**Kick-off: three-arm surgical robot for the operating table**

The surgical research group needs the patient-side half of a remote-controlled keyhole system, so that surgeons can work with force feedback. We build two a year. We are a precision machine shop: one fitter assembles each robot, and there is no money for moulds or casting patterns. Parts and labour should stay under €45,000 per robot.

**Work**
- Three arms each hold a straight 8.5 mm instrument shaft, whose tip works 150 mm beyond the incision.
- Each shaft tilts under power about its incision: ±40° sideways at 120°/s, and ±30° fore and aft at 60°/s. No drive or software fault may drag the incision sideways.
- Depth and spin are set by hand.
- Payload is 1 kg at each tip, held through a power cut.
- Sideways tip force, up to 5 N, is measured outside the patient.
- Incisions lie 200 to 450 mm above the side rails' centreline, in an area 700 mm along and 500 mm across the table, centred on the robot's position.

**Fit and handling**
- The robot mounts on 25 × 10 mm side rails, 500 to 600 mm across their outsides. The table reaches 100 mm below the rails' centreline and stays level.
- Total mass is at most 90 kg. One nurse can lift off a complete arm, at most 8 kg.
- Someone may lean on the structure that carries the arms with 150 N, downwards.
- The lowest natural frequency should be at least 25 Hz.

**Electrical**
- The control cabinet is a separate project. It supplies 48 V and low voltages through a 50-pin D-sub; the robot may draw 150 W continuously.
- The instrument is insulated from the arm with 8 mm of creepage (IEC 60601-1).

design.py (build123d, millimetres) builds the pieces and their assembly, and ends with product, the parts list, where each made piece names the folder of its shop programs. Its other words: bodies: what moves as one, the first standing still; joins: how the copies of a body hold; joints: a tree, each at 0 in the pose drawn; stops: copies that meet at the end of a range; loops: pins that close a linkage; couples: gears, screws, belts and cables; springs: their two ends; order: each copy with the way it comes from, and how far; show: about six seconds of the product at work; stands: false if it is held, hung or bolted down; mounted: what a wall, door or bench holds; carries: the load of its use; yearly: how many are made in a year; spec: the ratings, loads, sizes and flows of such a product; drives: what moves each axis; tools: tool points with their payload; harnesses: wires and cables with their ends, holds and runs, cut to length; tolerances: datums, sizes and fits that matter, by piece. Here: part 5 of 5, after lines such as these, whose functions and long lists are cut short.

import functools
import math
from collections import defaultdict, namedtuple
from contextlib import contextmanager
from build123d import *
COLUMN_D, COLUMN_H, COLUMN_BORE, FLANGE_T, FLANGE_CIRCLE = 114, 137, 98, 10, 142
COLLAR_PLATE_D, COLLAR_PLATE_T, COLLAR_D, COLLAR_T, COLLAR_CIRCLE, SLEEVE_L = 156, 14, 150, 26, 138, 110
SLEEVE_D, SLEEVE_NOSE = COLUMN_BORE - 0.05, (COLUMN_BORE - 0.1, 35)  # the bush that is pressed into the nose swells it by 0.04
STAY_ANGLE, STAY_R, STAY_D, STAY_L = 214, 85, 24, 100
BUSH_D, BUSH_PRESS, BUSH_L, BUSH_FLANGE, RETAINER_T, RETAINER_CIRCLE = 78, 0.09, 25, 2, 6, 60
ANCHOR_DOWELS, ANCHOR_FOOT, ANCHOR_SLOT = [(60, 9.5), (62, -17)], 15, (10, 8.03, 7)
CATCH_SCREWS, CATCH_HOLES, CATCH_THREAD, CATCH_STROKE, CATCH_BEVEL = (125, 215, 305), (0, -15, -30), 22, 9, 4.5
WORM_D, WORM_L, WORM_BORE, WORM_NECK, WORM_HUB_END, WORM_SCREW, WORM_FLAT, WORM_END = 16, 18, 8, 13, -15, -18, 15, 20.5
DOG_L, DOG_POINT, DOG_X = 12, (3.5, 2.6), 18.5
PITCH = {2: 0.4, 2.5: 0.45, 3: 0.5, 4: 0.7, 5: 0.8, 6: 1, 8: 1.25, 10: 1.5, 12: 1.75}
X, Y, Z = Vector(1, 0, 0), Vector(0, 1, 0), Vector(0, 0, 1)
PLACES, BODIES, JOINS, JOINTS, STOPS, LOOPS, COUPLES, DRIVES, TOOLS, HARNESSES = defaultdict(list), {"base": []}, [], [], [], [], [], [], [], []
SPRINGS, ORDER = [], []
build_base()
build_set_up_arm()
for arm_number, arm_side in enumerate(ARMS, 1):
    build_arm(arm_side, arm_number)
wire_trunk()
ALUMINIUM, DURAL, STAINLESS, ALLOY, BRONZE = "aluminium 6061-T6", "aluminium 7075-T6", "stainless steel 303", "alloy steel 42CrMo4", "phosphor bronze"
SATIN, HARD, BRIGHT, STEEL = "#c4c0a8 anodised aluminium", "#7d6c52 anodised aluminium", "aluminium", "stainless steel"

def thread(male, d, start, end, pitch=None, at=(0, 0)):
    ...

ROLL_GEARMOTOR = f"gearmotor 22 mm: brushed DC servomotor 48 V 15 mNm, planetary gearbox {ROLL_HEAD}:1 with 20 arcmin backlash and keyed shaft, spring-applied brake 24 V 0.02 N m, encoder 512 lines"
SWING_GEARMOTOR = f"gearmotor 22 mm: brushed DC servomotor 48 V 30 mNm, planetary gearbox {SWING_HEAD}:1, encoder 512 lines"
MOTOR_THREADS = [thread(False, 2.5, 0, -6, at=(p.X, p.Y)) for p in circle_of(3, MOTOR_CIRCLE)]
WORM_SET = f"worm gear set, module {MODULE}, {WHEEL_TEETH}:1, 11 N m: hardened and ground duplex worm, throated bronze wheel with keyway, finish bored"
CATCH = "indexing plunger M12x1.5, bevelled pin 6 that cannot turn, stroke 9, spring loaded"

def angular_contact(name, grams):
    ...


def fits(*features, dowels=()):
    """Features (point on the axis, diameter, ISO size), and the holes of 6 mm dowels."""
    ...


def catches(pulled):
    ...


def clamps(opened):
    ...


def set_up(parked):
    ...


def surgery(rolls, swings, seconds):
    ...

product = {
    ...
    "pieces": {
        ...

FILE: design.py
        "Thin nut M6": {"bought": "ISO4035 M6"},
        "Worm shim": {"bought": "shim washer DIN 988 15x21x1", "material": "steel DC01", "finish": "steel", "grams": 1.3},
        "Worm front shim": {"bought": "shim washer DIN 988 8x14x1", "material": "steel DC01", "finish": "steel", "grams": 0.8},
        "Roll shim": {"bought": "shim washer DIN 988 17x24x0.3", "material": "steel DC01", "finish": "steel", "grams": 0.5},
        "Shaft shim": {"bought": "shim washer DIN 988 12x18x0.3", "material": "steel DC01", "finish": "steel", "grams": 0.3},
        "Washer M8": {"bought": "ISO7089 M8"},
        "Earth pin": {"bought": "equipotential earth stud DIN 42801, M6", "material": "brass C360", "finish": "chrome", "grams": 11, "threads": [thread(True, 6, 0, -12)]},
        "Set screw M3x3": {"bought": "ISO4026 M3x3"},
        "Set screw M4x5": {"bought": "ISO4026 M4x5"},
        "Set screw M4x6": {"bought": "ISO4026 M4x6"},
        "Spring dog": {"bought": "dog point set screw ISO 4028 M5x12, 45H", "material": ALLOY, "finish": "blackened steel", "grams": 1.3, "threads": [thread(True, 5, 0, DOG_POINT[1] - DOG_L)]},
        "Rest screw": {"bought": "ISO7380 M4x6", "finish": STEEL},
        "Axle screw": {"bought": "ISO7380 M4x16", "finish": STEEL},
        "Shaft screw": {"bought": "ISO7380 M5x12", "finish": STEEL},
        "Lock nut M8": {"bought": "ISO7040 M8"},
        "Lock nut M12": {"bought": "ISO7040 M12"},
        "Thrust washer": {"bought": "needle thrust washer set AXK 1226 with two AS 1226, 12x26x4", "material": "bearing steel 100Cr6", "finish": "steel", "grams": 9},
        "Handle thrust washer": {"bought": "needle thrust washer set AXK 1528 with two AS 1528, 15x28x4", "material": "bearing steel 100Cr6", "finish": "steel", "grams": 10},
        "Disc spring": {"bought": "disc spring DIN 2093 23x12.2x1.5, free height 2.1, 4.4 kN as fitted", "material": "spring steel", "finish": "blackened steel", "grams": 3.5},
        "Link disc spring": {"bought": "disc spring DIN 6796 42x19x4.5, free height 5.1 once set, 20 kN as fitted", "material": "spring steel", "finish": "blackened steel", "grams": 39},
        "Parting spring": {"bought": "disc spring DIN 2093 28x14.2x0.8, free height 1.8, 680 N as fitted", "material": "spring steel", "finish": "blackened steel", "grams": 2.9},
        "Catch": {"bought": CATCH, "finish": STEEL, "grams": 20, "threads": [thread(True, 12, 0, -CATCH_THREAD, 1.5)]},
        "Catch pin": {"bought": CATCH, "material": STAINLESS, "finish": STEEL, "grams": 18},
        "Ball knob": {"bought": "ball knob DIN 319 C 32 M8", "material": "bakelite", "finish": "black plastic", "grams": 22, "threads": [thread(False, 8, 3, 17)]},
        "Eye bush": {"bought": "wrapped plain bush ISO 3547 10x12x10, PTFE lined", "material": BRONZE, "finish": "bronze", "grams": 2.5},
        "Tail bush": {"bought": "wrapped plain bush ISO 3547 6x8x8, PTFE lined", "material": BRONZE, "finish": "bronze", "grams": 1.3},
        "Worm": {"bought": WORM_SET, "material": "case-hardening steel 16MnCr5", "finish": "steel", "grams": 27,
                 "threads": [{"male": False, "d": 3, "pitch": PITCH[3], "from": [WORM_NECK / 2, 0, WORM_FLAT], "to": [WORM_BORE / 2, 0, WORM_FLAT]}]},
        "Worm wheel": {"bought": WORM_SET, "material": BRONZE, "finish": "bronze", "grams": 96},
        "Key 2x2x12": {"bought": "parallel key DIN 6885 A 2x2x12", "material": "steel C45", "finish": "steel", "grams": 0.4},
        "Key 3x3x8": {"bought": "parallel key DIN 6885 A 3x3x8", "material": "steel C45", "finish": "steel", "grams": 0.5},
        "Key 4x4x12": {"bought": "parallel key DIN 6885 A 4x4x12", "material": "steel C45", "finish": "steel", "grams": 1.4},
        "Key 4x4x14": {"bought": "parallel key DIN 6885 A 4x4x14", "material": "steel C45", "finish": "steel", "grams": 1.7},
        "Grease nipple": {"bought": "grease nipple DIN 71412 A M5", "material": "brass C360", "finish": "brass", "grams": 4, "threads": [thread(True, 5, 0, -4)]},
        "Pivot bearing outer ring": {"bought": "BEARING 686"},
        "Pivot bearing inner ring": {"bought": "BEARING 686"},
        "Stub bearing outer ring": {"bought": "BEARING 6801"},
        "Stub bearing inner ring": {"bought": "BEARING 6801"},
        "Wheel bearing outer ring": {"bought": "BEARING 6803"},
        "Wheel bearing inner ring": {"bought": "BEARING 6803"},
        "Axle bearing outer ring": {"bought": "BEARING 688"},
        "Axle bearing inner ring": {"bought": "BEARING 688"},
        "Drive shaft bearing outer ring": {"bought": "BEARING 6801"},
        "Drive shaft bearing inner ring": {"bought": "BEARING 6801"},
        "Worm rear bearing outer ring": angular_contact("71802", 3.5),
        "Worm rear bearing inner ring": angular_contact("71802", 3.5),
        "Worm front bearing outer ring": angular_contact("719/8", 3.5),
        "Worm front bearing inner ring": angular_contact("719/8", 3.5),
        "Roll bearing outer ring": angular_contact("71803", 4),
        "Roll bearing inner ring": angular_contact("71803", 4),
        "Roll gearmotor": {"bought": ROLL_GEARMOTOR, "finish": "black paint", "grams": 160, "threads": MOTOR_THREADS},
        "Roll gearmotor shaft": {"bought": ROLL_GEARMOTOR, "finish": "steel", "grams": 2.5},
        "Swing gearmotor": {"bought": SWING_GEARMOTOR, "finish": "black paint", "grams": 165, "threads": MOTOR_THREADS},
        "Swing gearmotor shaft": {"bought": SWING_GEARMOTOR, "finish": "steel", "grams": 2.5},
        "Read head": {"bought": "absolute magnetic encoder, side-shaft read head, 14 bit SSI, 3.3 V, potted, with leads", "finish": "black plastic", "grams": 1.5},
        "Magnet ring": {"bought": "ring magnet 26x20x3, magnetised across", "finish": "steel", "grams": 4.8},
        "Strain gauge": {"bought": "foil strain gauge, double-bending full bridge 1000 ohm, grids 3.6 apart, with leads", "finish": "#b5772a plastic", "grams": 0.01},
        "Grommet": {"bought": "sealing grommet for an 8 mm bore and a 2.6 mm cable", "material": "silicone", "finish": "black rubber", "grams": 0.3},
        "Lead sleeve": {"bought": "sleeve grommet for a 4 mm bore and a 2.3 mm cable, 8 long", "material": "silicone", "finish": "black rubber", "grams": 0.1},
        "Arm gland": {"bought": "cable gland M12x1.5", "material": "PA6", "finish": "black plastic", "grams": 4, "threads": [thread(True, 12, 0, -8, 1.5)]},
        "Trunk gland": {"bought": "cable gland M16x1.5", "material": "PA6", "finish": "black plastic", "grams": 6, "threads": [thread(True, 16, 0, -8, 1.5)]},
        "Arm socket": {"bought": "push-pull panel socket, size 1B, 14 pins", "material": "brass C360", "finish": "chrome", "grams": 9, "threads": [thread(True, 12, 0, -9, 1)]},
        "Socket nut": {"bought": "panel nut M12x1, 14 across flats", "material": "brass C360", "finish": "chrome", "grams": 1.2, "threads": [thread(False, 12, 0, 2.5, 1)]},
        "Base connector": {"bought": "D-sub 50 panel feed-through socket", "finish": "steel", "grams": 35},
        "Jack post": {"bought": "D-sub jack post M3, male-female", "material": "brass C360", "finish": "chrome", "grams": 1.3, "threads": [thread(True, 3, 0, -8), thread(False, 3, 6, 1.5)]},
        "Jack nut": {"bought": "D-sub jack post M3, female-female", "material": "brass C360", "finish": "chrome", "grams": 0.9, "threads": [thread(False, 3, 0, 7)]},
        "Sleeve clip": {"bought": "conduit P-clip 19 for M4", "material": "PA6", "finish": "black plastic", "grams": 2.5},
        "Wire clip": {"bought": "cable P-clip for M2.5", "material": "PA6", "finish": "black plastic", "grams": 0.2},
        "Cable clip": {"bought": "cable P-clip for M4", "material": "PA6", "finish": "black plastic", "grams": 1},
    },
    "bodies": BODIES, "joins": JOINS, "joints": JOINTS, "stops": STOPS, "loops": LOOPS, "couples": COUPLES, "springs": SPRINGS, "drives": DRIVES, "tools": TOOLS, "order": ORDER, "harnesses": HARNESSES,
    "show": [surgery((15, 15, 15), (35, 10, -20), 1.1), surgery((-28, -28, -28), (10, 40, 10), 1.3), surgery((15, -5, -25), (-25, -20, 38), 1.3), surgery((0, 0, 0), (0, 0, 0), 0.9),
             catches(1), clamps(1), set_up(1), set_up(0), clamps(0), catches(0)],
    "tolerances": {"Column": fits((Z * COLUMN_H / 2, COLUMN_BORE, "H7")),
                   "Collar": fits((Z * -SLEEVE_L / 2, SLEEVE_D, "h7"), (Z * (BUSH_L / 2 - SLEEVE_L), SLEEVE_NOSE[0], "h7"), (Z * -SLEEVE_L / 2, BUSH_D, "H7"),
                                  dowels=[Vector(x, y, COLLAR_T - 4).rotate(Axis.Z, STAY_ANGLE) for x, y in ANCHOR_DOWELS]),
                   "Spindle bush": fits((Z * -BUSH_L / 2, BUSH_D + BUSH_PRESS, "h7")),
                   "Anchor block": fits(dowels=[(x, y, 4) for x, y in ANCHOR_DOWELS]),
                   "together": [["Platform", "Bottom deck"], ["Yoke", "Platform cone"]]},
    "carries": [{"on": ["Top deck-1"], "newtons": 150}],
    "stands": False,
    "mounted": [f"Rail clamp-{k}" for k in (1, 2, 3, 4)],
    "spec": {"grams": 77600, "volts": 48, "watts": 150},
}
